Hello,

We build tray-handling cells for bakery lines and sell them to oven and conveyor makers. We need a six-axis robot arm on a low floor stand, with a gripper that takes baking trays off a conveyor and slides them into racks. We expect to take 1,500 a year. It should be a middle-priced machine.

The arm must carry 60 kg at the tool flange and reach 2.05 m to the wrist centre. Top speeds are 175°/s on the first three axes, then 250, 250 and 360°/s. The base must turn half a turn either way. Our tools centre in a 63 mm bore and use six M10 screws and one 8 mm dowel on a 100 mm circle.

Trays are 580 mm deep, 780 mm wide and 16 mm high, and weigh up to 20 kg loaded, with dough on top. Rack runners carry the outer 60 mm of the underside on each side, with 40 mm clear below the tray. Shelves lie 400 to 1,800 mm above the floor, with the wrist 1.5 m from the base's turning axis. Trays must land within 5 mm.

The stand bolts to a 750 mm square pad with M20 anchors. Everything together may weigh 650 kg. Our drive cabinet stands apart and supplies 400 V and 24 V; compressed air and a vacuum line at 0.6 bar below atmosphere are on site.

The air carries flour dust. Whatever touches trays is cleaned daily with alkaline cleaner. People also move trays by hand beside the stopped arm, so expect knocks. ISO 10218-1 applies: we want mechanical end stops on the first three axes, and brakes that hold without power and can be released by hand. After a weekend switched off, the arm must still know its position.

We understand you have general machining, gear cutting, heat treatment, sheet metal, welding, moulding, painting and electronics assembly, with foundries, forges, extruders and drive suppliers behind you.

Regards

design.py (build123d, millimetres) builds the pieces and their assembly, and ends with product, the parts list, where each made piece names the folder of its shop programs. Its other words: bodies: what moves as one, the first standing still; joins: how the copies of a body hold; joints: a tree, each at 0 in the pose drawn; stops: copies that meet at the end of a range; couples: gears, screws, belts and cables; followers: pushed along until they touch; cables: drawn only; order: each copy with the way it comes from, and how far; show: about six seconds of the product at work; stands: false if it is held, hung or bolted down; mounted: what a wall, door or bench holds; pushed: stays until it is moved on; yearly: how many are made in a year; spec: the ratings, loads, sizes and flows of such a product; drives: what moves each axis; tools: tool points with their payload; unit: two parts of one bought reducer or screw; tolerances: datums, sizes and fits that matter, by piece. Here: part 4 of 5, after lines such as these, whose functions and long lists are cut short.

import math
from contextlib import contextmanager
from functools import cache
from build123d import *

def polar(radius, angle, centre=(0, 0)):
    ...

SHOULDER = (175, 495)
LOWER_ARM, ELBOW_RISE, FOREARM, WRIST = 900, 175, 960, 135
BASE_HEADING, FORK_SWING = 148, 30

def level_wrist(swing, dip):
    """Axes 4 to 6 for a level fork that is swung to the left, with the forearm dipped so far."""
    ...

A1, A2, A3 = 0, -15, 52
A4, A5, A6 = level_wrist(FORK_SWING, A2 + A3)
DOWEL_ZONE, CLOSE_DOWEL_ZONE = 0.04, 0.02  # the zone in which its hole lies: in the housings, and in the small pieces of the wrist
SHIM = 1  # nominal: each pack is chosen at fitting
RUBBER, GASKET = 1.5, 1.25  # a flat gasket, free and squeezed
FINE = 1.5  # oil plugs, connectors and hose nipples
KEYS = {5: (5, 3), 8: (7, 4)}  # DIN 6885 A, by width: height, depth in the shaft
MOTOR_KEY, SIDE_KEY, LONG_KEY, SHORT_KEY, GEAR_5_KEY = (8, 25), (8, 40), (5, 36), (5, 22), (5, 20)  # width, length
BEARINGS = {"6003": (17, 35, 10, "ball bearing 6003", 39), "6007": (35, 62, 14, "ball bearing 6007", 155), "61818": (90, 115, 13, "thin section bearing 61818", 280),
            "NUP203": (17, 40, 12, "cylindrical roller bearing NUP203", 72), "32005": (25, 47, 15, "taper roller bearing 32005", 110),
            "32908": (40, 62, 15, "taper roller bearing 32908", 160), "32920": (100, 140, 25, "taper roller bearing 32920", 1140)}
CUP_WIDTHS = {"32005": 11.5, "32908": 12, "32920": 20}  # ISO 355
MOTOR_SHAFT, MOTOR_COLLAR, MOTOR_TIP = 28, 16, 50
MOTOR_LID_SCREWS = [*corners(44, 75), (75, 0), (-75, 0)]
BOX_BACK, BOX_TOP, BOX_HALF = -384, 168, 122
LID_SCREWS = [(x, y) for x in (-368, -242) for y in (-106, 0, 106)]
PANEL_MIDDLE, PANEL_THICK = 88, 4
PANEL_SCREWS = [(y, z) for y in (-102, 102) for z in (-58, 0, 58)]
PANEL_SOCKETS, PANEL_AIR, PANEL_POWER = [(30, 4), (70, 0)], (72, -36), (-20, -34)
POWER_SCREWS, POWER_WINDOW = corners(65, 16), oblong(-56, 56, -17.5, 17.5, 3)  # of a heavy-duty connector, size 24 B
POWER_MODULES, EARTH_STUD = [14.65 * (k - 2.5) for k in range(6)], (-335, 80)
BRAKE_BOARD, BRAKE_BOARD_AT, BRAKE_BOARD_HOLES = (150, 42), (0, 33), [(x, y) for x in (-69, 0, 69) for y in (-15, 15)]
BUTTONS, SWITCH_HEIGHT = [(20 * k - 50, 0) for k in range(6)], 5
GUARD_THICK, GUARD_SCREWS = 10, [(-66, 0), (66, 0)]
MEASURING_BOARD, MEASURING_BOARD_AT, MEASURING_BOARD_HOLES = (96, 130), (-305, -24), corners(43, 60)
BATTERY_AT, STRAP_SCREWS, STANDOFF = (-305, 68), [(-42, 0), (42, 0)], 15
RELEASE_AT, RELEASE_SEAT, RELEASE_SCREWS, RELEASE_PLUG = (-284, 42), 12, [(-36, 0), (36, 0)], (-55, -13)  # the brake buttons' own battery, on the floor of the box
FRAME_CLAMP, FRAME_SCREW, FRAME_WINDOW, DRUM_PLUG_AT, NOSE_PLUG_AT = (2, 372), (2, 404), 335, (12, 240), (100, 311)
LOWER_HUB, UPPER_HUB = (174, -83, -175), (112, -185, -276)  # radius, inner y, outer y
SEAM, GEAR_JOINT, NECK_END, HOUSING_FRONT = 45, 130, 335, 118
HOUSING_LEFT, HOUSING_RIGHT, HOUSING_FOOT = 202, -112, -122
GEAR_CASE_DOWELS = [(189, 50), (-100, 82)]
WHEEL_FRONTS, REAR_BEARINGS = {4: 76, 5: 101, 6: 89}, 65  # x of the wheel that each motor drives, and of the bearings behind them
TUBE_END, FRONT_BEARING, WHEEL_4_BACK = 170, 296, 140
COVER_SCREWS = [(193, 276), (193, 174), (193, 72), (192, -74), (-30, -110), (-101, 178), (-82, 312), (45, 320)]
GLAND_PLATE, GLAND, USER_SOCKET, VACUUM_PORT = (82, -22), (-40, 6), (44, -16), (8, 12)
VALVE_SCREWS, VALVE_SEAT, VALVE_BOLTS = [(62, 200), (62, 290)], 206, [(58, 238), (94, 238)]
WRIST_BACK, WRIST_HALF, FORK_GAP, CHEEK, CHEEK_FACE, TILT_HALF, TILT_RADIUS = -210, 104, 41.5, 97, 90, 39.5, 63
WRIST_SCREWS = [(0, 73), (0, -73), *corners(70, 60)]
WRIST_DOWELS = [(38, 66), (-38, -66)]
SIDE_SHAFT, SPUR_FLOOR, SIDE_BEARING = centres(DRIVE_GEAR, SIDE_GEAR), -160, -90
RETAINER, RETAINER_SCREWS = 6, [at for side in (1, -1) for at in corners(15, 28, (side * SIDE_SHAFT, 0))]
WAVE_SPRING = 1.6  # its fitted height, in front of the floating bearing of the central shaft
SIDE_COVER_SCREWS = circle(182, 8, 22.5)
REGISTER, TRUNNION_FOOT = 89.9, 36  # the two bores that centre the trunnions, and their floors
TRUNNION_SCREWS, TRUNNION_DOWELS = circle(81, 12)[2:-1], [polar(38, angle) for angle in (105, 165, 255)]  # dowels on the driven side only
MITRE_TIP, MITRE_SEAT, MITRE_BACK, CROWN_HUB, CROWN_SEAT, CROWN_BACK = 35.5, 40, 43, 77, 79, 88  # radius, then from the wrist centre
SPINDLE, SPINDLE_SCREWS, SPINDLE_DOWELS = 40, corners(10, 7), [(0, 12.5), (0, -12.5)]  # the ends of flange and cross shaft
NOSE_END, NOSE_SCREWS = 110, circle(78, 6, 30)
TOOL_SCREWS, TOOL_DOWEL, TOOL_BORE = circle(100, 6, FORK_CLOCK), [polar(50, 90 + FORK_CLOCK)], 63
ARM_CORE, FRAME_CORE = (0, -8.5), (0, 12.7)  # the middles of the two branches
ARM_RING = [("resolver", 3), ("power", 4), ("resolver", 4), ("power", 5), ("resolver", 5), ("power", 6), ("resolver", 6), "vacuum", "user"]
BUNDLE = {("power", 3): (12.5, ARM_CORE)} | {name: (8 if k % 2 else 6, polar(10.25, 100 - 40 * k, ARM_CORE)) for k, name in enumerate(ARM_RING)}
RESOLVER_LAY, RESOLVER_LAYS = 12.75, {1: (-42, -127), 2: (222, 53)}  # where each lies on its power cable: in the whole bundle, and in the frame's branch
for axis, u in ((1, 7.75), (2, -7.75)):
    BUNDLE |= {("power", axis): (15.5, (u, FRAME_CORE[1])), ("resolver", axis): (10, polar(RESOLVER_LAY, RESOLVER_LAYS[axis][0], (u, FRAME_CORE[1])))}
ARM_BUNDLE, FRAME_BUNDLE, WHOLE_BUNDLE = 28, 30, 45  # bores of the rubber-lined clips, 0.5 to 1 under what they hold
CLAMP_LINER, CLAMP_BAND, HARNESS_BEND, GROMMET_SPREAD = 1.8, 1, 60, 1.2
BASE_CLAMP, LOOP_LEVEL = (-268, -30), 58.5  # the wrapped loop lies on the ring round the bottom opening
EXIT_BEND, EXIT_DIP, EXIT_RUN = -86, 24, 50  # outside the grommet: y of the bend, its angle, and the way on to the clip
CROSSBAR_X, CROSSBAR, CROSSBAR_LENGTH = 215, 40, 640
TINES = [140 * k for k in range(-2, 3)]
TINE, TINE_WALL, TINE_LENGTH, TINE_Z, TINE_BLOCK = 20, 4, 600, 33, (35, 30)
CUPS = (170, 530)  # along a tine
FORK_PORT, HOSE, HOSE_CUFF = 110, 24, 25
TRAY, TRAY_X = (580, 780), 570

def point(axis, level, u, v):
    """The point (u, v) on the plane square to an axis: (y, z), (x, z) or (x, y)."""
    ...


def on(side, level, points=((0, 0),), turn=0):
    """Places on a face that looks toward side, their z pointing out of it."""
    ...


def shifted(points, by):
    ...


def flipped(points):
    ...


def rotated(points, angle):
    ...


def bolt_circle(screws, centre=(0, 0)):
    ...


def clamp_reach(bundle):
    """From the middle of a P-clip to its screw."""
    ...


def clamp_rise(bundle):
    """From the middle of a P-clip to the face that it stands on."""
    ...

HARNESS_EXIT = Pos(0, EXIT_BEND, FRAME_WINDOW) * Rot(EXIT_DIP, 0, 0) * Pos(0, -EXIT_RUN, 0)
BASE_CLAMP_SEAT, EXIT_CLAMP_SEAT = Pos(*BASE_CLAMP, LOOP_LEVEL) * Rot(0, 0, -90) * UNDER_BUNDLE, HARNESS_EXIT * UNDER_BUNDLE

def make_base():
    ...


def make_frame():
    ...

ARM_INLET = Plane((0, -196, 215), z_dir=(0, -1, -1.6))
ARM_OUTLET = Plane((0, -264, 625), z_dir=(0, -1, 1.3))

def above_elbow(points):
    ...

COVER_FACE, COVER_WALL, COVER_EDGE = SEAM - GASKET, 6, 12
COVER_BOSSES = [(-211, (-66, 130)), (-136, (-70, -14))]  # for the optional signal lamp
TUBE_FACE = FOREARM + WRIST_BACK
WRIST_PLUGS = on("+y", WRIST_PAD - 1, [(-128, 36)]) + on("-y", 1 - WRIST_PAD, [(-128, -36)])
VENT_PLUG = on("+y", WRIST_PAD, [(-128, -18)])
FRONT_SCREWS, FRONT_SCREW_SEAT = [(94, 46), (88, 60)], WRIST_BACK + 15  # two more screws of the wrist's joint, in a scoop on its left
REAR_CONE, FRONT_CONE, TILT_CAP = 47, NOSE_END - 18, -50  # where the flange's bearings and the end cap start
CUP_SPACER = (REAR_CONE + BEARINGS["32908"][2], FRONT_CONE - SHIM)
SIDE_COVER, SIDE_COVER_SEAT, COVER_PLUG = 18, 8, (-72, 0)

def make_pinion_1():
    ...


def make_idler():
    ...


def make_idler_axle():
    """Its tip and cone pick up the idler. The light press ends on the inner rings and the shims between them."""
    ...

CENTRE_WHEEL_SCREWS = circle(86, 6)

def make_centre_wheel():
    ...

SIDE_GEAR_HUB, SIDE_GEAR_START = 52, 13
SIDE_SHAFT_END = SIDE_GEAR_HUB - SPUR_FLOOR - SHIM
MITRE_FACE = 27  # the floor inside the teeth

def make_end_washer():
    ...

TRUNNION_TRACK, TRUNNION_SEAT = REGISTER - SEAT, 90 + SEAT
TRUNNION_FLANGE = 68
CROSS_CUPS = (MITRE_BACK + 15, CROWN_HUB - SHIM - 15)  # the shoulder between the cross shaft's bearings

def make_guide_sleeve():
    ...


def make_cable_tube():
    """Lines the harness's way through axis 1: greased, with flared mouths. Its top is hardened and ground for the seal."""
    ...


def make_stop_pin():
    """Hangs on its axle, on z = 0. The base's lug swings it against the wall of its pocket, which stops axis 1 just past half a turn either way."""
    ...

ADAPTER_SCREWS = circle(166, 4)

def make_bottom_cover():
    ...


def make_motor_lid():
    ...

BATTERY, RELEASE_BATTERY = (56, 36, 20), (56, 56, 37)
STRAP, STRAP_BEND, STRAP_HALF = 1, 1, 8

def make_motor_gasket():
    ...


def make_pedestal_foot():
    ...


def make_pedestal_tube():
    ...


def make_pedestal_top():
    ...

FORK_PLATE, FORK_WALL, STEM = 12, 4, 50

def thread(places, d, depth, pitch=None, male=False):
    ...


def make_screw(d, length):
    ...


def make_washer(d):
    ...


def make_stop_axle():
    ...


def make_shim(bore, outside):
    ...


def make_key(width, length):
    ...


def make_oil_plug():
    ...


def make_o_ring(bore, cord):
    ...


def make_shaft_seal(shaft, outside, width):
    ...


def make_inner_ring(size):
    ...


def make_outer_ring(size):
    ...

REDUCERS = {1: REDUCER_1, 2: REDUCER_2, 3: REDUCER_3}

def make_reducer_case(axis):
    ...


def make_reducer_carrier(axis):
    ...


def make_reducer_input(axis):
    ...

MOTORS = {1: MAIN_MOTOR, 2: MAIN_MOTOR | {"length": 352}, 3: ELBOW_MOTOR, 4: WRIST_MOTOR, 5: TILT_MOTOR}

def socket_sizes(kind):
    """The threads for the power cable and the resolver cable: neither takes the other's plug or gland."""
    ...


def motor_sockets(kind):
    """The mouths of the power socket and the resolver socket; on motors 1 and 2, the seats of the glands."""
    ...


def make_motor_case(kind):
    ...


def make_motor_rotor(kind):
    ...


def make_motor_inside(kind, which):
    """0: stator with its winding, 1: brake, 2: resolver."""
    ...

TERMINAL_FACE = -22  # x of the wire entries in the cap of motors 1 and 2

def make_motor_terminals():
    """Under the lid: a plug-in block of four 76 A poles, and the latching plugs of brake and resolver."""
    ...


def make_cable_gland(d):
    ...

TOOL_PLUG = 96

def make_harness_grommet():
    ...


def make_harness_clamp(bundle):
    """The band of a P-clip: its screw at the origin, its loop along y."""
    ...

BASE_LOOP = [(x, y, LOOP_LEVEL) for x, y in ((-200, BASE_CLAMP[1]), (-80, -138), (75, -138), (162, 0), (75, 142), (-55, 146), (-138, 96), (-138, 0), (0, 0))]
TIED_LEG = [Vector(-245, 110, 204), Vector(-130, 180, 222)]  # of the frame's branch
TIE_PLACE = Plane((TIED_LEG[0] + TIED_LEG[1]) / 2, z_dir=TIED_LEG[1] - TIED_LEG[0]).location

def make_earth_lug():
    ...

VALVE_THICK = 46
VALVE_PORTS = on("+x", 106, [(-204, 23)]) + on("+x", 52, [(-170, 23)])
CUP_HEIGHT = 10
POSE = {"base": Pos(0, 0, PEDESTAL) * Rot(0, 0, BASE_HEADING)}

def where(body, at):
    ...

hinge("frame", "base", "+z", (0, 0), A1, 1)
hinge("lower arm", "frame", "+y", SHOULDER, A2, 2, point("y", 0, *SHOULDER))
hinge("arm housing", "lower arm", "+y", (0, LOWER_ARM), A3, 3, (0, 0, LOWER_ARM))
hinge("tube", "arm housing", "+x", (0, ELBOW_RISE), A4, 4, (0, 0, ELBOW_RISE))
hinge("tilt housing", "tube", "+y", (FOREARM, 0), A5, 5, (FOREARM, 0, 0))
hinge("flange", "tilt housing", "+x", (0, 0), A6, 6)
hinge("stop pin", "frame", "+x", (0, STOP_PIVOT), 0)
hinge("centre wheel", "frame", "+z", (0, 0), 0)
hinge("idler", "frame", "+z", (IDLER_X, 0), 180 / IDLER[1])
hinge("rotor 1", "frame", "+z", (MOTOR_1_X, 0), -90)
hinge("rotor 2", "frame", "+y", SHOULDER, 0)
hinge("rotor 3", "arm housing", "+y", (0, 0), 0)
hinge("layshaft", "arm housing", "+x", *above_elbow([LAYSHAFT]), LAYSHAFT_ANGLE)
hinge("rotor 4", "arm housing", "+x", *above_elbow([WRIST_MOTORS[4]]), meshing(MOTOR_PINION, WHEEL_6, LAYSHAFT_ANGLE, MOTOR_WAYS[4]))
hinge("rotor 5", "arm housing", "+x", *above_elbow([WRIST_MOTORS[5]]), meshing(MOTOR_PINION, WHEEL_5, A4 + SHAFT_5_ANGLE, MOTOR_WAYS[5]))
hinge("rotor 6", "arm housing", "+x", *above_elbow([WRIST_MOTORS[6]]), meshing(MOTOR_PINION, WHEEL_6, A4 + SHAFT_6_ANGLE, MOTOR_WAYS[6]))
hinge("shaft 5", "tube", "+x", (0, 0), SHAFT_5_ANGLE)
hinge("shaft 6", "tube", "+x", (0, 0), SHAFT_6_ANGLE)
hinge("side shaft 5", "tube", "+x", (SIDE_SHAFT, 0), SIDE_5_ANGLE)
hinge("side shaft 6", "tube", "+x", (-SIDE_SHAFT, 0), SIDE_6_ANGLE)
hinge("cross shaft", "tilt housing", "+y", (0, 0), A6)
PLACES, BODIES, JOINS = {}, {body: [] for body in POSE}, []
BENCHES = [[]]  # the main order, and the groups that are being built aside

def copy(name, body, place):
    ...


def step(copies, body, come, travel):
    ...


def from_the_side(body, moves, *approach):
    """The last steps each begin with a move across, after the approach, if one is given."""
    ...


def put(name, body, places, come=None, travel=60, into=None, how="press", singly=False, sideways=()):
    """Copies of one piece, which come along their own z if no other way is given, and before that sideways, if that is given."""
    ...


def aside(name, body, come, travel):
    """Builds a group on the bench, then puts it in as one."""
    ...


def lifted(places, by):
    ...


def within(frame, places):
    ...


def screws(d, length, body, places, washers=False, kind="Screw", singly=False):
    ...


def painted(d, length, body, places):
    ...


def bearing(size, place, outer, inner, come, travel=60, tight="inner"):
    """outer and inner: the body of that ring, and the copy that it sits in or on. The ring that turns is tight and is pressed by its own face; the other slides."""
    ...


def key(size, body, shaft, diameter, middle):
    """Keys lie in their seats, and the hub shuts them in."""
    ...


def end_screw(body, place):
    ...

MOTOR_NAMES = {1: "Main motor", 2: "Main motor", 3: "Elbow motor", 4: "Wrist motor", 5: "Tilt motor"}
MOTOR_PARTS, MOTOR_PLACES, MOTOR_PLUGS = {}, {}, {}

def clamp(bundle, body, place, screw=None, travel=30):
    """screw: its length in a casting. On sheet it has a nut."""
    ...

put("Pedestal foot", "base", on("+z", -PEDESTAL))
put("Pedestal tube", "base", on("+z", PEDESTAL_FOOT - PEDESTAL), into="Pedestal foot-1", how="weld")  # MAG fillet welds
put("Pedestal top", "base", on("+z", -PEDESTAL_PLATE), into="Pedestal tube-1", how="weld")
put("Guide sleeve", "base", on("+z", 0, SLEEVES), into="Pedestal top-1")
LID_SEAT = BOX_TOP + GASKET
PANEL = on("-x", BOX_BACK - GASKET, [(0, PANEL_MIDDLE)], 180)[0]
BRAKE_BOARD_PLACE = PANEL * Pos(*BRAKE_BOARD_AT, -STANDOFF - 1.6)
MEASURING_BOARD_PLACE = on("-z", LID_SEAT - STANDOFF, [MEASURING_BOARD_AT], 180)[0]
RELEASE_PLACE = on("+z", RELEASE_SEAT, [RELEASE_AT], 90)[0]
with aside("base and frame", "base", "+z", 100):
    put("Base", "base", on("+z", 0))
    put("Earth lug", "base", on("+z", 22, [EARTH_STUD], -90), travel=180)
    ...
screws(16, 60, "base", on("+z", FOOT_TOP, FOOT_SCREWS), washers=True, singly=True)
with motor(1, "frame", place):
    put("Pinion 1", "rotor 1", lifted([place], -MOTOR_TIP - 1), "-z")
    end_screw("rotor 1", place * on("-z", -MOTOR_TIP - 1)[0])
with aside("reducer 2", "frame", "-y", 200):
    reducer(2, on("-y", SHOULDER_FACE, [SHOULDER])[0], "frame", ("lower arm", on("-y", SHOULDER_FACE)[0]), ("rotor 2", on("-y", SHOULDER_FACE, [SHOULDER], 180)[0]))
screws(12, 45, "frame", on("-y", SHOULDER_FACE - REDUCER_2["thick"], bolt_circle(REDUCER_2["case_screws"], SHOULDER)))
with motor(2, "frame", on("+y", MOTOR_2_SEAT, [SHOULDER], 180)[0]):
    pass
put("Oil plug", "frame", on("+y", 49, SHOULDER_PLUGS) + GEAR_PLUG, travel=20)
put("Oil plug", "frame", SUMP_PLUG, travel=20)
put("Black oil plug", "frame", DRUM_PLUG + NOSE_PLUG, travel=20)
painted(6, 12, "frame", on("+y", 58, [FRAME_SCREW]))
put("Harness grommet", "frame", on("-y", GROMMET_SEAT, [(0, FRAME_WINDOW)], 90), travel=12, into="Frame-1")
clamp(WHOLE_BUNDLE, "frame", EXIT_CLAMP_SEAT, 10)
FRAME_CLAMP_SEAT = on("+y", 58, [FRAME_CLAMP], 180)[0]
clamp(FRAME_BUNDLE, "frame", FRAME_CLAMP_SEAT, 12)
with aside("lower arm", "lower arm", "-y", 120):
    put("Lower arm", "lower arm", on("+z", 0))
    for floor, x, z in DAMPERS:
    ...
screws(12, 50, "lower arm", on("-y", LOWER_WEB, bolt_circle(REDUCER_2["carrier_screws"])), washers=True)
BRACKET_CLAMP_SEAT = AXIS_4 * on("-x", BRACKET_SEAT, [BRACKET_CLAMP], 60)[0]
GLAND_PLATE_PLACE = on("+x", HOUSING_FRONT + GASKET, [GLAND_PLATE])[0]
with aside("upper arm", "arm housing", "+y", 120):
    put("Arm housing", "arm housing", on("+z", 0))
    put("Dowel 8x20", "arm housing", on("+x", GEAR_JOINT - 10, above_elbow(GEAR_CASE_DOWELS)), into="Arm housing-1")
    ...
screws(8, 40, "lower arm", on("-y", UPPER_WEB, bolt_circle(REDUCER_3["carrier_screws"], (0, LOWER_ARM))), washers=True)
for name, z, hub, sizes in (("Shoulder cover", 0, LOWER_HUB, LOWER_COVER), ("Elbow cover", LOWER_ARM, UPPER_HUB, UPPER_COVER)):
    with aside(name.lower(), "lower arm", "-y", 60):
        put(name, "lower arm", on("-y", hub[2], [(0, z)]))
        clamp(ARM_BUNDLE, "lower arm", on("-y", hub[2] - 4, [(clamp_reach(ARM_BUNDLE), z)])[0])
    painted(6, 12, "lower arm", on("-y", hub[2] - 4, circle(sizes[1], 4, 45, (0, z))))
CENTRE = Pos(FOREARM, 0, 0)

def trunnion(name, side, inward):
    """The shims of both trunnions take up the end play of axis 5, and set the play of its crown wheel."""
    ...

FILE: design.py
with aside("wrist", "tube", "+x", 120):
    put("Wrist housing", "tube", [CENTRE])
    for side, sign in (("+y", 1), ("-y", -1)):
        put("Seal 90x110", "tube", within(CENTRE, on(side, sign * FORK_GAP)), into="Wrist housing-1")
    SIDE_SHAFTS = {f"side shaft {axis}": CENTRE * on("+x", 0, [(y, 0)])[0] for axis, y in ((5, SIDE_SHAFT), (6, -SIDE_SHAFT))}
    for body, place in SIDE_SHAFTS.items():
        with aside(body, "tube", "-x", 180):
            pinion = put("Bevel pinion", body, [place])
            put("Shim 25x30", body, lifted([place], SIDE_BEARING), "-x", 140)  # sets the pinion's cone on the crown wheel's apex
            bearing("32005", place * on("-z", SIDE_BEARING)[0], ("tube", "Wrist housing-1"), (body, pinion), "-x", 140)
            put("Bearing spacer", body, lifted([place], SPUR_FLOOR + SHIM + BEARINGS["32005"][2]), "-x", 130)
            bearing("32005", place * Pos(0, 0, SPUR_FLOOR + SHIM), ("tube", "Wrist housing-1"), (body, pinion), "-x", 80)
            key(SIDE_KEY, body, place, 25, SIDE_GEAR_HUB / 2 - SIDE_SHAFT_END)
        put("Shim 40x47", "tube", lifted([place], SPUR_FLOOR), "-x", 70)  # preloads the pair
    put("Wave spring", "tube", within(CENTRE, on("-x", SPUR_FLOOR + 10 + WAVE_SPRING)), travel=70)  # stuck in with grease
    put("Bearing retainer", "tube", within(CENTRE, on("-x", SPUR_FLOOR)), travel=70)
    screws(5, 16, "tube", within(CENTRE, on("-x", SPUR_FLOOR - RETAINER, RETAINER_SCREWS)))
    for k, ((body, place), seat) in enumerate(zip(SIDE_SHAFTS.items(), on("+z", -SIDE_SHAFT_END) + on("-z", SPUR_FLOOR + SHIM))):
        put("Side gear", body, [place * seat], "-x", 70, into=f"Bevel pinion-{k + 1}")
        end_screw(body, place * on("-z", -SIDE_SHAFT_END)[0])
    with aside("tilt housing", "tilt housing", "+x", 200):
        put("Tilt housing", "tilt housing", on("+z", 0))
        bearing("32908", on("-x", CUP_SPACER[0])[0], ("tilt housing", "Tilt housing-1"), ("flange", "Tool flange-1"), "+x", 80)
        put("Cup spacer", "tilt housing", on("-x", CUP_SPACER[1]), "+x")  # the pair stands back to back
        put("Shim 55x62", "tilt housing", on("+x", CUP_SPACER[1]))  # preloads the pair
        bearing("32908", on("+x", FRONT_CONE)[0], ("tilt housing", "Tilt housing-1"), ("flange", "Tool flange-1"), "+x")
        put("Nose cap", "tilt housing", on("+x", NOSE_END))
        screws(4, 10, "tilt housing", on("+x", NOSE_END + 4.5, NOSE_SCREWS))
        put("Seal 48x62", "tilt housing", on("-x", NOSE_END + 9), "+x", into="Nose cap-1")
        put("Tool flange", "flange", on("+x", 0, turn=90), travel=100)  # the cones are warmed, and the rear one is backed through the side bore
        with aside("mitre gear", "tilt housing", "-x", 34.5):
            put("Mitre gear", "flange", on("-x", 0, turn=90))
            put("Shim 40x48", "flange", on("+x", REAR_CONE - SHIM))  # sets the play of the mitres
        from_the_side("tilt housing", [(0, -90, 0)])
        put("Dowel 8x20", "flange", on("-x", MITRE_SEAT + 11, rotated(SPINDLE_DOWELS, 90)), travel=130, into="Tool flange-1")
        put("Screw M8x25", "flange", on("-x", MITRE_FACE, rotated(SPINDLE_SCREWS, 90)), travel=130)
        put("Sealing cap", "tilt housing", on("-x", TILT_CAP), into="Tilt housing-1")
    with aside("left trunnion", "tilt housing", "+y", 80):
        trunnion("Left trunnion", "+y", "-y")
        put("Dowel 6x20", "tilt housing", on("-y", TRUNNION_FOOT + 11, TRUNNION_DOWELS), into="Left trunnion-1")
        put("Dowel 6x20", "tilt housing", on("+y", CROWN_HUB - 10, TRUNNION_DOWELS), into="Left trunnion-1")
    put("Crown wheel", "tilt housing", on("-y", SIDE_SHAFT), "+y")
    screws(5, 60, "tilt housing", on("+y", CROWN_BACK, TRUNNION_SCREWS))
    with aside("cross shaft", "tilt housing", "-y", 100):
        trunnion("Right trunnion", "-y", "+y")
        with aside("cross mitre", "tilt housing", "+y", 80):
            put("Cross shaft", "cross shaft", on("+y", 0))
            put("Shim 40x48", "cross shaft", on("-y", SHIM - MITRE_BACK))  # sets the play of crown wheel 6
            bearing("32908", on("+y", -CROSS_CUPS[0])[0], ("tilt housing", "Right trunnion-1"), ("cross shaft", "Cross shaft-1"), "-y")
        bearing("32908", on("-y", -CROSS_CUPS[1])[0], ("tilt housing", "Right trunnion-1"), ("cross shaft", "Cross shaft-1"), "-y")
        put("Shim 40x48", "cross shaft", on("-y", SHIM - CROWN_HUB))  # preloads the pair
        put("Dowel 8x20", "cross shaft", on("-y", 11 - CROWN_SEAT, SPINDLE_DOWELS), into="Cross shaft-1")
    screws(5, 40, "tilt housing", on("-y", -TRUNNION_FLANGE, TRUNNION_SCREWS))
    put("Crown wheel", "cross shaft", on("+y", -SIDE_SHAFT), "-y")
    screws(8, 25, "cross shaft", on("-y", -CROWN_BACK, SPINDLE_SCREWS))
    for name, side, sign in (("Left wrist cover", "+y", 1), ("Right wrist cover", "-y", -1)):
        place = CENTRE * on(side, sign * CHEEK_FACE)[0]
        put("O-ring 166x2", "tube", lifted([place], -0.8))
        put(name, "tube", [place])
        painted(5, 20, "tube", within(place, on("+z", SIDE_COVER_SEAT, SIDE_COVER_SCREWS)))
    put("Small oil plug", "tube", within(place, on("+z", SIDE_COVER - 0.5, [COVER_PLUG])), travel=20)
    put("Small oil plug", "tube", within(CENTRE, lifted(VENT_PLUG, -0.5)), travel=20)
    for place in WRIST_PLUGS:
        put("Oil plug", "tube", [CENTRE * place], travel=20)
    put("Dowel 8x20", "tube", within(CENTRE, on("-x", WRIST_BACK + 10, WRIST_DOWELS)), into="Wrist housing-1")
    put("Wrist O-ring", "tube", within(CENTRE, on("-x", WRIST_BACK + 0.8)))
put("White screw M10x35", "tube", on("-x", TUBE_FACE - 18, WRIST_SCREWS), travel=40, singly=True, sideways=[(0, 2 * y, 2 * z) for y, z in WRIST_SCREWS])
put("White screw M6x25", "tube", on("+x", FOREARM + FRONT_SCREW_SEAT, FRONT_SCREWS), travel=28, singly=True, sideways=[(0, 60, 20)] * 2)

# ---- The harness, then boards and covers
for axis in (1, 2):
    place = MOTOR_PLACES[axis] * Pos(0, 0, MOTORS[axis]["length"])
    put("Motor gasket", "frame", [place])
    put("Motor lid", "frame", lifted([place], GASKET))
    painted(4, 12, "frame", within(place, on("+z", GASKET + 4, MOTOR_LID_SCREWS)))
BENCHES[-1].append({"put": [copy("Harness wrap", "base", Location())], "in_place": "wound"})
JOINS.append(["Harness wrap-1", "Base-1", "rests"])
BENCHES[-1].append({"put": [copy("Cable tie", "frame", TIE_PLACE)], "in_place": "tied"})
clamp(WHOLE_BUNDLE, "base", BASE_CLAMP_SEAT, 12, travel=140)
put("Panel gasket", "base", lifted([PANEL], -GASKET))
with aside("connector plate", "base", "-x", 80):
    put("Connector plate", "base", [PANEL])
    put("Power socket", "base", within(PANEL, on("+z", PANEL_THICK, [PANEL_POWER])))
    screws(4, 8, "base", within(PANEL, on("+z", PANEL_THICK + 4, shifted(POWER_SCREWS, PANEL_POWER))))
    for name, at in zip(("Panel socket", "Link socket"), PANEL_SOCKETS):
        put(name, "base", within(PANEL, on("+z", PANEL_THICK, [at])))
    put("Bulkhead nipple", "base", within(PANEL, on("+z", PANEL_THICK, [PANEL_AIR])))
    put("Button cap", "base", within(PANEL, on("+z", PANEL_THICK, shifted(BUTTONS, BRAKE_BOARD_AT))), into="Connector plate-1", how="snap")
    put("Button guard", "base", within(PANEL, on("+z", PANEL_THICK, [BRAKE_BOARD_AT])))
    screws(4, 16, "base", within(PANEL, on("+z", PANEL_THICK + GUARD_THICK, shifted(GUARD_SCREWS, BRAKE_BOARD_AT))))
    put("Standoff", "base", within(PANEL, on("-z", 0, shifted(BRAKE_BOARD_HOLES, BRAKE_BOARD_AT))))
    put("Brake release board", "base", [BRAKE_BOARD_PLACE], "+x")
    screws(3, 6, "base", within(BRAKE_BOARD_PLACE, on("-z", 0, BRAKE_BOARD_HOLES)))
screws(6, 12, "base", within(PANEL, on("+z", PANEL_THICK, PANEL_SCREWS)))
put("Lid gasket", "base", on("+z", BOX_TOP), travel=20)
with aside("base lid", "base", "+z", 40):
    put("Base lid", "base", on("+z", LID_SEAT))
    put("Standoff", "base", on("-z", LID_SEAT, shifted(MEASURING_BOARD_HOLES, MEASURING_BOARD_AT)))
    put("Measuring board", "base", [MEASURING_BOARD_PLACE])
    screws(3, 6, "base", within(MEASURING_BOARD_PLACE, on("+z", 1.6, MEASURING_BOARD_HOLES)))
    put("Battery", "base", on("-z", LID_SEAT, [BATTERY_AT]))
    put("Battery strap", "base", on("-z", LID_SEAT, [BATTERY_AT]))
    screws(3, 5, "base", on("-z", LID_SEAT - STRAP, shifted(STRAP_SCREWS, BATTERY_AT)))
screws(6, 12, "base", on("+z", LID_SEAT + 4, LID_SCREWS), kind="Button screw")
put("Cover gasket", "arm housing", on("+x", SEAM - RUBBER), "-x", 220)
put("Drum seal", "arm housing", on("+y", HOUSING_RIGHT - 1), "-x", 240, into="Arm housing-1", how="glue")  # self-adhesive
put("Rear cover", "arm housing", on("+z", 0), "+y", 2, sideways=[(-240, 0, 0)])
put("White screw M6x20", "arm housing", on("-x", COVER_FACE - 10, COVER_SCREWS[:4]), travel=24, singly=True, sideways=[(0, 80, 0)] * 4)
painted(6, 20, "arm housing", on("-x", COVER_FACE - 10, COVER_SCREWS[4:]))
painted(8, 12, "arm housing", [on("-x", seat, [at])[0] for seat, at in COVER_BOSSES])

# ---- Valve, fork and tray
VALVE_PLATE_PLACE = on("+y", VALVE_SEAT)[0]
VALVE_PLACE = VALVE_PLATE_PLACE * Pos(0, 0, 10)
put("Valve plate", "arm housing", [VALVE_PLATE_PLACE])
screws(8, 16, "arm housing", on("+y", VALVE_SEAT + 4, VALVE_SCREWS), kind="Button screw")
step([copy("Valve", "arm housing", VALVE_PLACE), copy("Valve coil", "arm housing", VALVE_PLACE)], "arm housing", "+y", 60)
screws(6, 55, "arm housing", on("+y", VALVE_SEAT + 10 + VALVE_THICK, VALVE_BOLTS))
for place in VALVE_PORTS:
    put("Hose nipple", "arm housing", [VALVE_PLACE * place], travel=20)
FORK_NIPPLE = on("-x", CROSSBAR_X - CROSSBAR / 2, [(FORK_PORT, 0)])[0]
put("Dowel 8x16", "flange", on("+x", WRIST - 8, TOOL_DOWEL), into="Tool flange-1")
with aside("fork", "flange", "+x", 60):  # TIG welded, airtight
    put("Fork plate", "flange", on("+x", WRIST))
    put("Fork stem", "flange", on("+x", WRIST + FORK_PLATE), into="Fork plate-1", how="weld")
    put("Crossbar", "flange", on("-y", 0, [(CROSSBAR_X, 0)]), "+x", into="Fork stem-1", how="weld")
    for side, sign in (("+y", 1), ("-y", -1)):
        put("Crossbar cap", "flange", on(side, sign * CROSSBAR_LENGTH / 2, [(CROSSBAR_X, 0)]), into="Crossbar-1", how="weld")
    for y in TINES:
        block = put("Tine block", "flange", on("+z", CROSSBAR / 2, [(CROSSBAR_X + 3, y)]), into="Crossbar-1", how="weld")
        put("Tine", "flange", on("+x", CROSSBAR_X + 8, [(y, TINE_Z)]), into=block, how="weld")
    for k, y in enumerate(TINES):
        put("Tine tip", "flange", on("+x", CROSSBAR_X + 8 + TINE_LENGTH, [(y, TINE_Z)]), into=f"Tine-{k + 1}", how="weld")
    put("Suction cup", "flange", on("+z", TINE_Z + TINE / 2, [(CROSSBAR_X + 8 + along, y) for y in TINES for along in CUPS]))
    put("Hose nipple", "flange", [FORK_NIPPLE], travel=20)
HOSE_ENDS = [(f"Hose nipple-{k + 1}", "arm housing", VALVE_PLACE * port) for k, port in enumerate(VALVE_PORTS)]
HOSE_ENDS += [("Bulkhead nipple-1", "arm housing", GLAND_PLATE_PLACE * Pos(*VACUUM_PORT, 4)), ("Hose nipple-3", "flange", FORK_NIPPLE)]
for nipple, body, place in HOSE_ENDS:
    cuff = put("Hose cuff", body, [place], travel=30, into=nipple)
    put("Hose clip", body, [place * Pos(0, 0, 17) * Rot(0, 0, 90)], travel=30, into=cuff, how="clamp")
screws(10, 25, "flange", on("+x", WRIST + FORK_PLATE, TOOL_SCREWS), singly=True)
put("Tray", "flange", on("+z", TINE_Z + TINE / 2 + CUP_HEIGHT, [(TRAY_X, 0)]))
JOINS += [["Tray-1", f"Suction cup-{k + 1}", "rests"] for k in range(len(TINES) * len(CUPS))]

# ======== Materials and what is bought

IRON, CAST_ALU, GEAR_STEEL, C45, ALLOY = "ductile iron", "aluminium A356", "case-hardening steel 16MnCr5", "steel C45", "alloy steel 42CrMo4"
MILD, STAINLESS, SHEET_ALU, BAR_ALU = "mild steel S235", "stainless steel 304", "aluminium 5052-H32", "aluminium 6061-T6"
WHITE = "#ecebe4 paint"  # RAL 9003
MADE = [
    (IRON, WHITE, ["Base", "Frame", "Lower arm", "Tube", "Tilt housing"]),
    (CAST_ALU, WHITE, ["Arm housing", "Gear cover", "Rear cover", "Wrist housing", "Left wrist cover", "Right wrist cover"]),
    (GEAR_STEEL, "steel", ["Pinion 1", "Pinion 4", "Pinion 5", "Pinion 6", "Layshaft", "Drive gear 5", "Drive gear 6", "Side gear", "Bevel pinion", "Mitre gear", "Cross shaft"]),
    (ALLOY, "steel", ["Idler", "Centre wheel", "Input wheel", "Wheel 4", "Wheel 5", "Crown wheel"]),
    (C45, "steel", ["Idler axle", "Hollow shaft", "Central shaft", "Bearing spacer", "End washer", "Cup spacer", "Cable tube", "Left trunnion", "Right trunnion"]),
    (C45, "zinc steel", ["Guide sleeve"]),
    (ALLOY, "zinc steel", ["Stop pin"]),
    (C45, WHITE, ["Nose cap"]),
    (ALLOY, "nickel", ["Tool flange"]),
    (MILD, WHITE, ["Bottom cover", "Base lid", "Connector plate", "Gland plate", "Shoulder cover", "Elbow cover"]),
    (MILD, "zinc steel", ["Bearing retainer", "Harness bracket", "Battery strap", "Release strap"]),
    (MILD, "grey paint", ["Pedestal foot", "Pedestal tube", "Pedestal top"]),
    (SHEET_ALU, WHITE, ["Motor lid"]),
    (BAR_ALU, "aluminium", ["Motor adapter", "Valve plate", "Button guard"]),
    (STAINLESS, "stainless steel", ["Fork plate", "Fork stem", "Crossbar", "Crossbar cap", "Tine block", "Tine", "Tine tip"]),
    ("rubber NBR", "#f0eee6 plastic", ["Damper"]),
    ("rubber NBR", "black rubber", ["Oval cover", "Front pad", "Cover gasket", "Lid gasket", "Panel gasket", "Gland gasket", "Motor gasket"]),
    ("FR4", "green plastic", ["Brake release board", "Measuring board"]),
]
SEALS = {(62, 80): 8, (110, 140): 12, (90, 110): 8, (48, 62): 7, (35, 47): 7}
PIECES = {name: {"folder": name.lower().replace(" ", "_"), "material": material, "finish": finish} for material, finish, names in MADE for name in names}


def buy(name, sold_as, material, finish, grams, threads=None, **more):
    PIECES[name] = {"bought": sold_as, "material": material, "finish": finish, "grams": grams, **({"threads": threads} if threads else {}), **more}


STANDARD = {"Screw": ("ISO4762", "blackened steel"), "White screw": ("ISO4762", WHITE), "Button screw": ("ISO7380", "zinc steel"), "Washer": ("ISO7089", "zinc steel"), "O-ring": ("ORING", "black rubber"),
            "Dowel": ("ISO2338", "ground steel")}
for name in PLACES:
    kind, _, size = name.rpartition(" ")
    if kind in STANDARD:
        PIECES[name] = {"bought": f"{STANDARD[kind][0]} {size}", "finish": STANDARD[kind][1]}
PIECES |= {"Set screw": {"bought": "ISO4026 M5x8"}, "Lock nut": {"bought": "ISO7040 M6"}}
for width, length in (MOTOR_KEY, SIDE_KEY, LONG_KEY, SHORT_KEY, GEAR_5_KEY):
    height = KEYS[width][0]
    buy(f"Key {width}x{length}", f"parallel key DIN6885 A {width} x {height} x {length}", "steel C45", "steel", round(width * height * length * 0.0073))
for bore, outside in ((17, 24), (25, 30), (40, 47), (40, 48), (55, 62), (90, 100), (100, 110)):
    buy(f"Shim {bore}x{outside}", f"precision shim pack {bore} x {outside} x {SHIM}, in steps of 0.01", "spring steel", "steel", round((outside**2 - bore**2) * SHIM * 0.006))
for (shaft, outside), width in SEALS.items():
    buy(f"Seal {shaft}x{outside}", f"rotary shaft seal {shaft} x {outside} x {width}, type A, nbr", "rubber", "black rubber", round((outside**2 - shaft**2) * width * 0.0015))
for size, (bore, outside, width, sold_as, grams) in BEARINGS.items():
    for part, share in zip(("outer", "inner"), (0.3, 0.7) if size in CUP_WIDTHS else (0.5, 0.5)):  # a cone carries its rollers
        buy(f"Bearing {size} {part}", f"{sold_as}, {bore} x {outside} x {width}", "bearing steel", "ground steel", round(grams * share, 1))
for axis, sold_as, grams in ((1, "hollow cycloidal reducer, 37 to 1, 1500 N m, with main bearings for a tilt of 7050 N m (14100 in an emergency stop)", (14500, 19000, 1600)),
                             (2, "cycloidal reducer with main bearings, 141 to 1, 3700 N m", (15000, 24000, 1600)),
                             (3, "cycloidal reducer with main bearings, 145 to 1, 1225 N m", (5200, 8000, 500))):
    unit = REDUCERS[axis]
    threads = (axis == 3 and thread(on("-z", -unit["back"], ADAPTER_SCREWS), 8, 14),
               thread(on("+z", unit["face"], bolt_circle(unit["carrier_screws"])), unit["carrier_screws"][0], 26),
               axis == 1 and thread(on("-z", -unit["tail"], CENTRE_WHEEL_SCREWS), 6, 11))
    for part, weight, holes in zip(("case", "carrier", "input"), grams, threads):
        buy(f"Reducer {axis} {part}", sold_as, "alloy steel", "grey steel", weight, holes)
MAIN_RATING, MAIN_GRAMS = "165 frame, 400 V, 28 N m rms, 70 N m peak", (6000, 4500, 7500, 2300, 200)
for kind, rating, grams in ((1, MAIN_RATING, MAIN_GRAMS), (2, MAIN_RATING, MAIN_GRAMS), (3, "130 frame, 400 V, 11 N m rms, 30 N m peak", (2400, 2000, 3300, 1100, 150)),
                            (4, "80 frame, 400 V, 3.6 N m rms, 10 N m peak", (900, 700, 1400, 450, 45)), (5, "90 frame, 400 V, 5.5 N m rms, 15 N m peak", (1300, 1000, 2150, 650, 45))):
    sizes, name = MOTORS[kind], MOTOR_NAMES[kind]
    sold_as = f"AC servo motor {rating}, wound for 4500 rpm (1.2 N m/A), with 24 V brake and resolver"
    lid = thread(on("+z", sizes["length"], MOTOR_LID_SCREWS), 4, 10) if kind < 3 else []
    sockets = [thread([place], d, 10, FINE, kind > 2)[0] for place, d in zip(motor_sockets(kind), socket_sizes(kind))]
    buy("Ribbed motor case" if kind == 2 else f"{name} case", sold_as, "aluminium", WHITE if kind < 3 else "black paint", grams[0], sockets + lid)
    buy(f"{name} rotor", sold_as, "steel", "steel", grams[1], kind < 4 and thread(on("-z", -MOTOR_TIP), 6, 15))
    for part, finish, weight in zip(("stator", "brake", "resolver"), ("copper", "blackened steel", "brass"), grams[2:]):
        buy(f"{name} {part}", sold_as, "steel", finish, weight)
    if kind < 3:
        buy(f"{name} terminals", sold_as, "PA6", "green plastic", 110)
MOUTH = on("+z", 0)
buy("Oil plug", "screw plug DIN908 M16x1.5 with bonded seal", "steel", WHITE, 22, thread(MOUTH, 16, 12, FINE, True))
buy("Black oil plug", "magnetic screw plug DIN908 M16x1.5 with bonded seal", "steel", "blackened steel", 22, thread(MOUTH, 16, 12, FINE, True))
buy("Relief valve", "pressure relief plug M16x1.5, 0.3 bar", "brass", "brass", 22, thread(MOUTH, 16, 12, FINE, True))
buy("Wrist O-ring", "O-ring 160 x 2, nbr", "rubber NBR", "black rubber", 2)
buy("Stop axle", "hardened pull-out dowel DIN7979 12 x 70", "steel", "ground steel", 59)
buy("Power gland", "EMC cable gland M25x1.5 for 10 to 17 mm, IP68", "brass", WHITE, 60, thread(MOUTH, 25, 8, FINE, True))
buy("Resolver gland", "EMC cable gland M20x1.5 for 7 to 13 mm, IP68", "brass", WHITE, 38, thread(MOUTH, 20, 8, FINE, True))
buy("Elbow plug", "keyed circular power plug M25x1.5, 6 poles, 630 V 30 A, IP67", "zinc", "black plastic", 70, thread(on("-z", -8), 25, 8, FINE))
buy("Cable plug", "keyed circular power plug M20x1.5, 6 poles, 630 V 14 A, IP67", "zinc", "black plastic", 45, thread(on("-z", -8), 20, 8, FINE))

buy("Resolver plug", "keyed circular signal plug M16x1.5, 12 poles, 60 V 3 A, IP67", "zinc", "black plastic", 28, thread(on("-z", -8), 16, 8, FINE))
buy("Link socket", "keyed circular panel socket M16x1.5, 8 poles, 60 V 3 A, IP67", "brass", "nickel", 30, thread(MOUTH, 16, 12, FINE, True))
buy("Panel socket", "keyed circular panel socket M20x1.5, 12 poles, 60 V 8 A, IP67", "brass", "nickel", 45, thread(MOUTH, 20, 12, FINE, True))
buy("Tool socket", "keyed circular panel socket M20x1.5, 12 female poles, 60 V 8 A, IP67", "brass", "nickel", 45, thread(MOUTH, 20, 12, FINE, True) + thread(on("+z", 14), 20, 10, FINE, True))
buy("Tool plug", "keyed circular cable plug M20x1.5 with boot, 12 poles, 60 V 8 A, IP67", "PA6", "black plastic", 130, thread(on("-z", -8), 20, 8, FINE))
buy("Power socket", "keyed modular heavy-duty panel connector, size 24 B, 500 V: 6 poles of 70 A, 3 of 40 A, 16 of 16 A, and earth, IP67", "aluminium", "grey paint", 420)
buy("Hose nipple", "hose nipple M16x1.5 for 19 mm hose", "brass", "nickel", 45, thread(MOUTH, 16, 9, FINE, True))
buy("Harness gland", "flanged multi-cable gland with a sealing insert for ten cables, IP67", "PA6", "white plastic", 25)
buy("Harness grommet", "split multi-hole cable grommet, 60 mm, epdm", "rubber EPDM", "black rubber", 30)
for bundle in (ARM_BUNDLE, FRAME_BUNDLE, WHOLE_BUNDLE):
    for part, material, finish, grams in (("Harness clamp", "stainless steel", "stainless steel", 0.55), ("Clamp liner", "rubber EPDM", "black rubber", 0.15)):
        buy(f"{part} {bundle}", f"rubber-lined P-clip DIN3016, {bundle} x 15, for M6", material, finish, round(grams * bundle))
buy("Harness wrap", "spiral cable guard for a 46 mm bundle, 1.3 m", "HDPE", "black plastic", 270, flexible=True)
buy("Cable tie", "cable tie 4.8 x 160", "PA6", "white plastic", 1, flexible=True)
buy("Hose cuff", "smooth cuff of a 19 mm spiral hose", "rubber", "#b9a56a plastic", 6)
buy("Hose clip", "worm-drive hose clip DIN3017, 16 to 27 x 9", "stainless steel", "stainless steel", 14)
buy("Standoff", "hexagon standoff M3 x 15, male and female", "brass", "nickel", 2, thread(MOUTH, 3, 4, male=True) + thread(on("+z", STANDOFF), 3, 7))
buy("Button cap", "sealing cap for a push button, 10 mm hole", "silicone", "black rubber", 1)
buy("Battery", "lithium battery pack 7.2 V 3.6 Ah, with protection and plug", "PVC", "blue plastic", 70)
buy("Release battery", "lithium battery pack 27 V 1.4 Ah, nine CR123A cells in series, not rechargeable, with fuse and plug", "PVC", "blue plastic", 165)
for name, material, finish, grams, threads in (("Valve", "aluminium", "aluminium", 620, thread(VALVE_PORTS, 16, 12, FINE)), ("Valve coil", "PA6", "black plastic", 330, None)):
    buy(name, "vacuum solenoid valve 3/2, M16x1.5, 24 V DC 8 W", material, finish, grams, threads)
buy("Suction cup", "vacuum suction cup 30 mm, flat, silicone, M5 male", "silicone", "#d8d8d4 plastic", 6, thread(MOUTH, 5, 5, male=True))
buy("Bulkhead nipple", "bulkhead fitting M16x1.5, 19 mm hose to 8 mm push-in", "brass", "nickel", 55, thread(MOUTH, 16, 9, FINE, True))
buy("Small oil plug", "taper screw plug DIN906 M10x1", "steel", "zinc steel", 4, thread(MOUTH, 10, 8, 1, True))
buy("Small seal", "sealing ring G 17 x 23 x 3, nbr", "rubber", "black rubber", 1)
buy("Needle bearing", "drawn cup needle roller bearing HK1712, 17 x 23 x 12", "bearing steel", "steel", 12)
buy("Wave spring", "wave spring washer for a 35 mm bearing bore, 29 x 34.4 x 0.4, free height 3", "spring steel", "blackened steel", 1, flexible=True)
buy("Sealing cap", "bore end cap 42 x 7, nbr on steel", "rubber", "black rubber", 12)
buy("Drum seal", "self-adhesive closed-cell epdm foam strip, 17 wide", "foam", "black rubber", 4)
buy("Harness sleeve", "split cable protection sleeve 28 x 49, epdm", "rubber EPDM", "black rubber", 55)
buy("Earth lug", "crimp ring terminal M6, 6 mm2, protective earth", "copper", "nickel", 3)
for length in (4, 10):
    buy(f"Spacer {length}", f"spacer sleeve 6.2 x 8 x {length}", "steel", "zinc steel", 0.16 * length)
buy("Tray", "baking tray 580 x 780", "aluminium", "#d9cfae paint", 2500, prop=True)


def dowelled(side, level, holes, seat, zone=DOWEL_ZONE, more=()):
    """The dowel holes of a joint are finished in one set-up, and are gauged from its face and from the seat that they place."""
    features = [{"at": list(place.position), "size": "H7", "position": zone, "ra": 0.8} for place in lifted([*on(side, level, holes), *more], -5)]
    return {"datums": [list(point(side[1], level, *shifted(holes, (0, 6))[0])), list(seat)], "features": features}


TOLERANCES = {"Arm housing": dowelled("+x", GEAR_JOINT, above_elbow(GEAR_CASE_DOWELS), (REAR_BEARINGS - 5, 0, ELBOW_RISE)),
              "Gear cover": dowelled("-x", GEAR_JOINT, GEAR_CASE_DOWELS, (TUBE_END + 5, 0, 0)),
              "Tube": dowelled("+x", TUBE_FACE, WRIST_DOWELS, (TUBE_FACE - 5, 0, 0)),
              "Wrist housing": dowelled("-x", WRIST_BACK, WRIST_DOWELS, (SPUR_FLOOR + 5, 0, 0)),
              "Tilt housing": dowelled("+y", TRUNNION_FOOT, TRUNNION_DOWELS, (0, TRUNNION_FOOT + 2, REGISTER / 2), CLOSE_DOWEL_ZONE),
              "Left trunnion": dowelled("-z", TRUNNION_FOOT, flipped(TRUNNION_DOWELS)[::-1], (TRUNNION_TRACK / 2, 0, TRUNNION_FOOT + 2), CLOSE_DOWEL_ZONE,
                                        on("+z", CROWN_HUB, flipped(TRUNNION_DOWELS))),
              "Crown wheel": dowelled("+z", SIDE_SHAFT - CROWN_HUB, TRUNNION_DOWELS, (SPINDLE / 2, 0, SIDE_SHAFT - CROWN_HUB - 1), CLOSE_DOWEL_ZONE,
                                      on("+z", SIDE_SHAFT - CROWN_SEAT, SPINDLE_DOWELS))}

# ======== Cables and hoses. A route is a list of corners: (body, point in the room)

CABLES = []


def via(body, *points):
    return [(body, Vector(where(body, at))) for at in points]


def out_of(body, place, *levels):
    return via(body, *[(place * Pos(0, 0, level)).position for level in levels])


def laid(route, radius):
    """Points (body, place, way) along a route, with an arc at each corner; two arcs share a short leg."""
    legs = [b[1] - a[1] for a, b in zip(route, route[1:])]
    turns = [0, *[math.tan(math.radians(a.get_angle(b)) / 2) + 0.001 for a, b in zip(legs, legs[1:])], 0]
    radii = [min(radius, leg.length / (a + b)) for leg, a, b in zip(legs, turns, turns[1:])]
    ways = [leg.normalized() for leg in legs]
    points = [(*route[0], ways[0])]
    for k, (body, corner) in enumerate(route[1:-1]):
        run = turns[k + 1] * min(radii[k:k + 2])
        points += [(body, corner - ways[k] * run, ways[k]), (body, corner + ways[k + 1] * run, ways[k + 1])]
    return points + [(*route[-1], ways[-1])]


def strand(trunk, offsets):
    """One cable of a bundle. Its offsets are to the left and upward at the start, and turn with the trunk round every corner."""
    up, points = Vector(0, 0, 1), []
    for (body, at, ahead), (*_, before), (u, v) in zip(trunk, trunk[:1] + trunk, offsets):
        up -= (before + ahead) * (up.dot(ahead) / (1 + before.dot(ahead)))
        points.append((body, at + up.cross(ahead) * u + up * v, ahead))
    return points


def cable(d, finish, route, radius=45, middle=(), end=()):
    """Lays a cable along a route; or from that into its strand of the harness, and from there along its end."""
    if middle:
        (first, start, into), (last, stop, onward) = middle[0], middle[-1]
        lead_in = laid(route + [(first, start - into * 30), (first, start)], radius)
        points = lead_in + middle[1:-1] + laid([(last, stop), (last, stop + onward * 56)] + end, radius)
    else:
        points = laid(route, radius)
    spaced = [points[0]] + [p for p, after in zip(points[1:], points[2:]) if min((p[1] - q[1]).length for q in (after, points[0])) > 4] + [points[-1]]
    CABLES.append({"d": d, "finish": finish, "through": [[body, [round(v, 2) for v in at], [round(v, 4) for v in ahead]] for body, at, ahead in spaced]})


def through_clamp(body, bundle, place, *levels):
    return via(body, *[(place * Pos(-clamp_reach(bundle), level, clamp_rise(bundle))).position for level in levels])


PALE, DARK, TAN = "#e4e2d8 plastic", "black rubber", "#b9a56a plastic"
RESOLVER_PLUGS = [(19.5 * (k % 2) + 4, 22 * (k // 2) - 38) for k in range(6)]  # on the measuring board
LINK_PLUG, BATTERY_PLUG, BRAKE_PLUG = (24, 40), (-30, -44), (-35, -13)
# Round the base, up the middle of axis 1, and out of the frame's right side, through grommet and clip
RISER = laid(via("base", (BASE_CLAMP[0] - 10, *BASE_LOOP[0][1:]), *BASE_LOOP) + via("frame", (0, 0, FRAME_WINDOW), (0, EXIT_BEND, FRAME_WINDOW))
             + through_clamp("frame", WHOLE_BUNDLE, EXIT_CLAMP_SEAT, -10), HARNESS_BEND)


def branch(core, run):
    """The start of a branch, in the frame's clip."""
    return via("frame", *[(HARNESS_EXIT * Pos(-core[1], -level, 0)).position for level in (-4, run)])


LOW_RUN, HIGH_RUN = (hub[2] - 4 - clamp_rise(ARM_BUNDLE) for hub in (LOWER_HUB, UPPER_HUB))
# A loop to the middle of axis 2, through the lower arm, over the middle of axis 3, and a loop to the arm housing
ARM_HARNESS = laid(branch(ARM_CORE, 140) + via("frame", (110, -290, 255), (175, -215, 330)) + via("lower arm", (0, LOW_RUN, -70), (0, LOW_RUN, 50))
                   + out_of("lower arm", ARM_INLET.location, 88, -38) + via("lower arm", (0, -205, 420)) + out_of("lower arm", ARM_OUTLET.location, -85, 83)
                   + via("lower arm", (0, HIGH_RUN, 810), (0, HIGH_RUN, 985)) + via("arm housing", (30, -320, 190), (190, -270, 170), (283, -150, 70))
                   + through_clamp("arm housing", ARM_BUNDLE, BRACKET_CLAMP_SEAT, -80, 9, 72) + out_of("arm housing", GLAND_PLATE_PLACE * Pos(GLAND), 60, 20), HARNESS_BEND)
# Round the back of the frame, and up through the clip on its left side
FRAME_HARNESS = laid(branch(FRAME_CORE, 74) + via("frame", (-120, -195, 245), (-205, -85, 204), TIED_LEG[0], TIE_PLACE.position, TIED_LEG[1], (-35, 180, 290))
                     + through_clamp("frame", FRAME_BUNDLE, FRAME_CLAMP_SEAT, -58, 10), HARNESS_BEND)


def in_harness(name):
    """The cables spread in the grommet, and past the frame's clip each branch closes round its own middle."""
    d, (u, v) = BUNDLE[name]
    riser = [(u, v)] * (len(RISER) - 4) + [(GROMMET_SPREAD * u, GROMMET_SPREAD * v)] * 2
    riser.append((min(GROMMET_SPREAD * u, (WHOLE_BUNDLE - d) / 2), GROMMET_SPREAD * v))  # the top one keeps under the lower arm's swing
    if name in ARM_RING or name == ("power", 3):
        return strand(RISER[:-1] + ARM_HARNESS, riser + [(u, v - ARM_CORE[1])] * len(ARM_HARNESS))
    (kind, axis), steps = name, range(len(FRAME_HARNESS))
    (first, last), power = RESOLVER_LAYS[axis], (BUNDLE["power", axis][1][0], 0)
    return strand(RISER[:-1] + FRAME_HARNESS, riser + [polar(RESOLVER_LAY * (kind == "resolver"), first + min(1, max(0, (k - 3) // 2) / 2) * (last - first), power) for k in steps])


POWER_TAILS = {1: (15, 4), 2: (32, 4), 3: (POWER_MODULES[2], 0), 4: (POWER_MODULES[1], 9), 5: (POWER_MODULES[0], 0), 6: (POWER_MODULES[1], -9)}
for axis, plugs in MOTOR_PLUGS.items():
    for k, (kind, plug) in enumerate(zip(("power", "resolver"), plugs)):
        d = BUNDLE[kind, axis][0]
        if kind == "power":
            start = out_of("base", PANEL * Pos(*PANEL_POWER) * Pos(POWER_TAILS[axis]), -16, -42)
        else:
            start = out_of("base", MEASURING_BOARD_PLACE * Pos(RESOLVER_PLUGS[axis - 1]), 1.6, 24)
        if axis == 1:
            end = via("frame", (-50 - 10 * k, 150 + 14 * k, 510)) + out_of("frame", plug, 72 + 8 * k, TERMINAL_FACE - motor_sockets(axis)[k].position.X)
        elif axis == 2:
            end = via("frame", (20 - 10 * k, 200, 416 + 12 * k), (5, 290, 420 + 34 * k)) + out_of("frame", plug, 78, TERMINAL_FACE - motor_sockets(axis)[k].position.X)
        elif axis == 3:
            end = via("arm housing", (85, 148, plug.position.Z)) + out_of("arm housing", plug, 85 - 15 * k, 20)
        else:
            end = via("arm housing", (84, 84 + 9 * axis, 80 + 8 * k), (20, 84 + 9 * axis, 84 + 8 * k), (8, 66 - 4 * axis, 100 + 8 * k)) + out_of("arm housing", plug, 76 - 8 * k, 20)
        cable(d, PALE if axis < 3 else DARK, start, 3.1 * d, in_harness((kind, axis)), end)
cable(6, DARK, out_of("base", PANEL * Pos(PANEL_SOCKETS[0]), -8, -42), 20, in_harness("user"), out_of("arm housing", GLAND_PLATE_PLACE * Pos(USER_SOCKET), -40, -12))
cable(8, "blue plastic", out_of("base", PANEL * Pos(PANEL_AIR), 6, -42), 25, in_harness("vacuum"), out_of("arm housing", GLAND_PLATE_PLACE * Pos(VACUUM_PORT), -36, 6))
# In the base: serial link, battery, brake and earth leads
cable(5, DARK, out_of("base", PANEL * Pos(PANEL_SOCKETS[1]), -8, -40) + out_of("base", MEASURING_BOARD_PLACE * Pos(LINK_PLUG), 60, 1.6))
for side, finish in ((-1, "red plastic"), (1, DARK)):
    terminal = on("-z", LID_SEAT, [BATTERY_AT])[0] * Pos(side * (BATTERY[0] / 2 - 1), side * 14)
    cable(1.2, finish, out_of("base", terminal, BATTERY[2], 45 + 4 * side) + out_of("base", MEASURING_BOARD_PLACE * Pos(BATTERY_PLUG) * Pos(1.25 * side, 0), 35 + 4 * side, 1.6))
cable(6, DARK, out_of("base", PANEL * Pos(*PANEL_POWER) * Pos(0, 6, 0), -16, -48) + out_of("base", BRAKE_BOARD_PLACE * Pos(BRAKE_PLUG), -36, 0))
cable(4, "red plastic", out_of("base", RELEASE_PLACE * Pos(13, 17), RELEASE_BATTERY[2], 90) + out_of("base", BRAKE_BOARD_PLACE * Pos(RELEASE_PLUG), -36, 0), 20)
cable(4, "#9ab82e plastic", out_of("base", PANEL * Pos(*PANEL_POWER) * Pos(-24, 6, 0), -16, -45) + via("base", *[(EARTH_STUD[0], EARTH_STUD[1] - run, 25.4) for run in (50, 22)]), 14)
# Vacuum from the arm housing to the valve, and from the valve to the fork; the valve's lead
VALVE_OUT, VALVE_IN = (VALVE_PLACE * port for port in VALVE_PORTS)
cable(HOSE, TAN, out_of("arm housing", GLAND_PLATE_PLACE * Pos(VACUUM_PORT), 36, 170) + via("arm housing", (290, 245, 40)) + out_of("arm housing", VALVE_IN, 130, 32), 200)
cable(HOSE, TAN, out_of("arm housing", VALVE_OUT, 32, 110) + via("arm housing", (365, 255, 55), (540, 260, -105), (760, 245, -100)) + via("flange", (0, 250, -95)) + out_of("flange", FORK_NIPPLE, 80, 32), 400)
cable(5, "grey plastic", via("arm housing", (30, 240, 300), (0, 240, 300), (0, 280, 170), (254, 285, -16), (405, 205, -160), (345, 150, -175)) + out_of("arm housing", GLAND_PLATE_PLACE * Pos(USER_SOCKET), TOOL_PLUG + 50, TOOL_PLUG + 18), 200)


# ======== The work: a tray goes from the conveyor's side into a rack, and the arm comes back


def arm_angles(reach, height):
    """Axes 2 and 3 for a wrist centre so far from axis 1 and so high above the mounting face."""
    x, z, forearm = reach - SHOULDER[0], height - SHOULDER[1], math.hypot(FOREARM, ELBOW_RISE)
    span = math.hypot(x, z)
    shoulder = math.atan2(x, z) - math.acos((LOWER_ARM**2 + span**2 - forearm**2) / (2 * LOWER_ARM * span))
    elbow = math.acos((LOWER_ARM**2 + forearm**2 - span**2) / (2 * LOWER_ARM * forearm))
    return math.degrees(shoulder), 90 + math.degrees(math.atan2(ELBOW_RISE, FOREARM) - elbow)


WRIST_CENTRE = (POSE["frame"].inverse() * POSE["flange"]).position
HOME = (A1, WRIST_CENTRE.X, WRIST_CENTRE.Z, FORK_SWING)
STATIONS = [HOME, (-75, 1000, 1150, 45), (-85, 1480, 1150, 25), (-70, 950, 1050, 45), (100, 1300, 520, 50), HOME]  # axis 1, reach, height, swing of the fork
SHOW = []
for start, end, seconds in zip(STATIONS, STATIONS[1:], (1.2, 1, 0.8, 1.8, 1.2)):
    for share in (0.16, 0.5, 0.84, 1):
        turn, reach, height, swing = (a + share * (b - a) for a, b in zip(start, end))
        shoulder, elbow = arm_angles(reach, height)
        angles = zip((turn, shoulder, elbow, *level_wrist(swing, shoulder + elbow)), (A1, A2, A3, A4, A5, A6))
        SHOW.append({"move": {f"axis {k + 1}": round(now - drawn, 1) for k, (now, drawn) in enumerate(angles)}, "seconds": seconds / 4, "steady": True})


if __name__ == "__main__":
    assembly = Compound(children=[
        PLACES["Pedestal foot"][0] * make_pedestal_foot(),  # Pedestal foot-1
        PLACES["Pedestal tube"][0] * make_pedestal_tube(),  # Pedestal tube-1
        PLACES["Pedestal top"][0] * make_pedestal_top(),  # Pedestal top-1
        *[place * make_guide_sleeve() for place in PLACES["Guide sleeve"]],  # Guide sleeve
        PLACES["Base"][0] * make_base(),  # Base-1
        PLACES["Earth lug"][0] * make_earth_lug(),  # Earth lug-1
        *[place * make_screw(6, 10) for place in PLACES["Screw M6x10"]],  # Screw M6x10
        PLACES["Cable tube"][0] * make_cable_tube(),  # Cable tube-1
        PLACES["O-ring 71x2"][0] * make_o_ring(71, 2),  # O-ring 71x2-1
        PLACES["Frame"][0] * make_frame(),  # Frame-1
        PLACES["Idler"][0] * make_idler(),  # Idler-1
        *[place * make_outer_ring("6003") for place in PLACES["Bearing 6003 outer"]],  # Bearing 6003 outer
        *[place * make_inner_ring("6003") for place in PLACES["Bearing 6003 inner"]],  # Bearing 6003 inner
        *[place * make_shim(17, 24) for place in PLACES["Shim 17x24"]],  # Shim 17x24
        PLACES["Idler axle"][0] * make_idler_axle(),  # Idler axle-1
        PLACES["Seal 62x80"][0] * make_shaft_seal(62, 80, SEALS[62, 80]),  # Seal 62x80-1
        PLACES["Reducer 1 case"][0] * make_reducer_case(1),  # Reducer 1 case-1
        PLACES["Reducer 1 carrier"][0] * make_reducer_carrier(1),  # Reducer 1 carrier-1
        PLACES["Reducer 1 input"][0] * make_reducer_input(1),  # Reducer 1 input-1
        PLACES["O-ring 244x3"][0] * make_o_ring(244, 3),  # O-ring 244x3-1
        PLACES["Centre wheel"][0] * make_centre_wheel(),  # Centre wheel-1
        *[place * make_screw(6, 20) for place in PLACES["Screw M6x20"]],  # Screw M6x20
        *[place * make_screw(10, 40) for place in PLACES["Screw M10x40"]],  # Screw M10x40
        PLACES["Stop pin"][0] * make_stop_pin(),  # Stop pin-1
        PLACES["Stop axle"][0] * make_stop_axle(),  # Stop axle-1
        *[place * make_screw(12, 45) for place in PLACES["Screw M12x45"]],  # Screw M12x45
        PLACES["O-ring 220x5"][0] * make_o_ring(220, 5),  # O-ring 220x5-1
        PLACES["Bottom cover"][0] * make_bottom_cover(),  # Bottom cover-1
        *[place * make_screw(6, 16) for place in PLACES["Screw M6x16"]],  # Screw M6x16
        *[place * make_washer(16) for place in PLACES["Washer M16"]],  # Washer M16
        *[place * make_screw(16, 60) for place in PLACES["Screw M16x60"]],  # Screw M16x60
        *[place * make_o_ring(104, 3) for place in PLACES["O-ring 104x3"]],  # O-ring 104x3
        PLACES["Main motor case"][0] * make_motor_case(1),  # Main motor case-1
        *[place * make_motor_rotor(1) for place in PLACES["Main motor rotor"]],  # Main motor rotor
        *[place * make_motor_inside(1, 0) for place in PLACES["Main motor stator"]],  # Main motor stator
        *[place * make_motor_inside(1, 1) for place in PLACES["Main motor brake"]],  # Main motor brake
        *[place * make_motor_inside(1, 2) for place in PLACES["Main motor resolver"]],  # Main motor resolver
        *[place * make_key(*MOTOR_KEY) for place in PLACES["Key 8x25"]],  # Key 8x25
        *[place * make_motor_gasket() for place in PLACES["Motor gasket"]],  # Motor gasket
        *[place * make_motor_lid() for place in PLACES["Motor lid"]],  # Motor lid
        *[place * make_screw(4, 12) for place in PLACES["White screw M4x12"]],  # White screw M4x12
        PLACES["Pinion 1"][0] * make_pinion_1(),  # Pinion 1-1
        *[place * make_end_washer() for place in PLACES["End washer"]],  # End washer
        *[place * make_screw(10, 30) for place in PLACES["White screw M10x30"]],  # White screw M10x30
        *[place * make_motor_terminals() for place in PLACES["Main motor terminals"]],  # Main motor terminals
        *[place * make_cable_gland(25) for place in PLACES["Power gland"]],  # Power gland
        *[place * make_cable_gland(20) for place in PLACES["Resolver gland"]],  # Resolver gland
        PLACES["Reducer 2 case"][0] * make_reducer_case(2),  # Reducer 2 case-1
        PLACES["Reducer 2 carrier"][0] * make_reducer_carrier(2),  # Reducer 2 carrier-1
        PLACES["Reducer 2 input"][0] * make_reducer_input(2),  # Reducer 2 input-1
        PLACES["O-ring 278x3"][0] * make_o_ring(278, 3),  # O-ring 278x3-1
        PLACES["Ribbed motor case"][0] * make_motor_case(2),  # Ribbed motor case-1
        *[place * make_oil_plug() for place in PLACES["Oil plug"]],  # Oil plug
        *[place * make_oil_plug() for place in PLACES["Black oil plug"]],  # Black oil plug
        *[place * make_screw(6, 12) for place in PLACES["White screw M6x12"]],  # White screw M6x12
        PLACES["Harness grommet"][0] * make_harness_grommet(),  # Harness grommet-1
        *[place * make_harness_clamp(WHOLE_BUNDLE) for place in PLACES["Harness clamp 45"]],  # Harness clamp 45
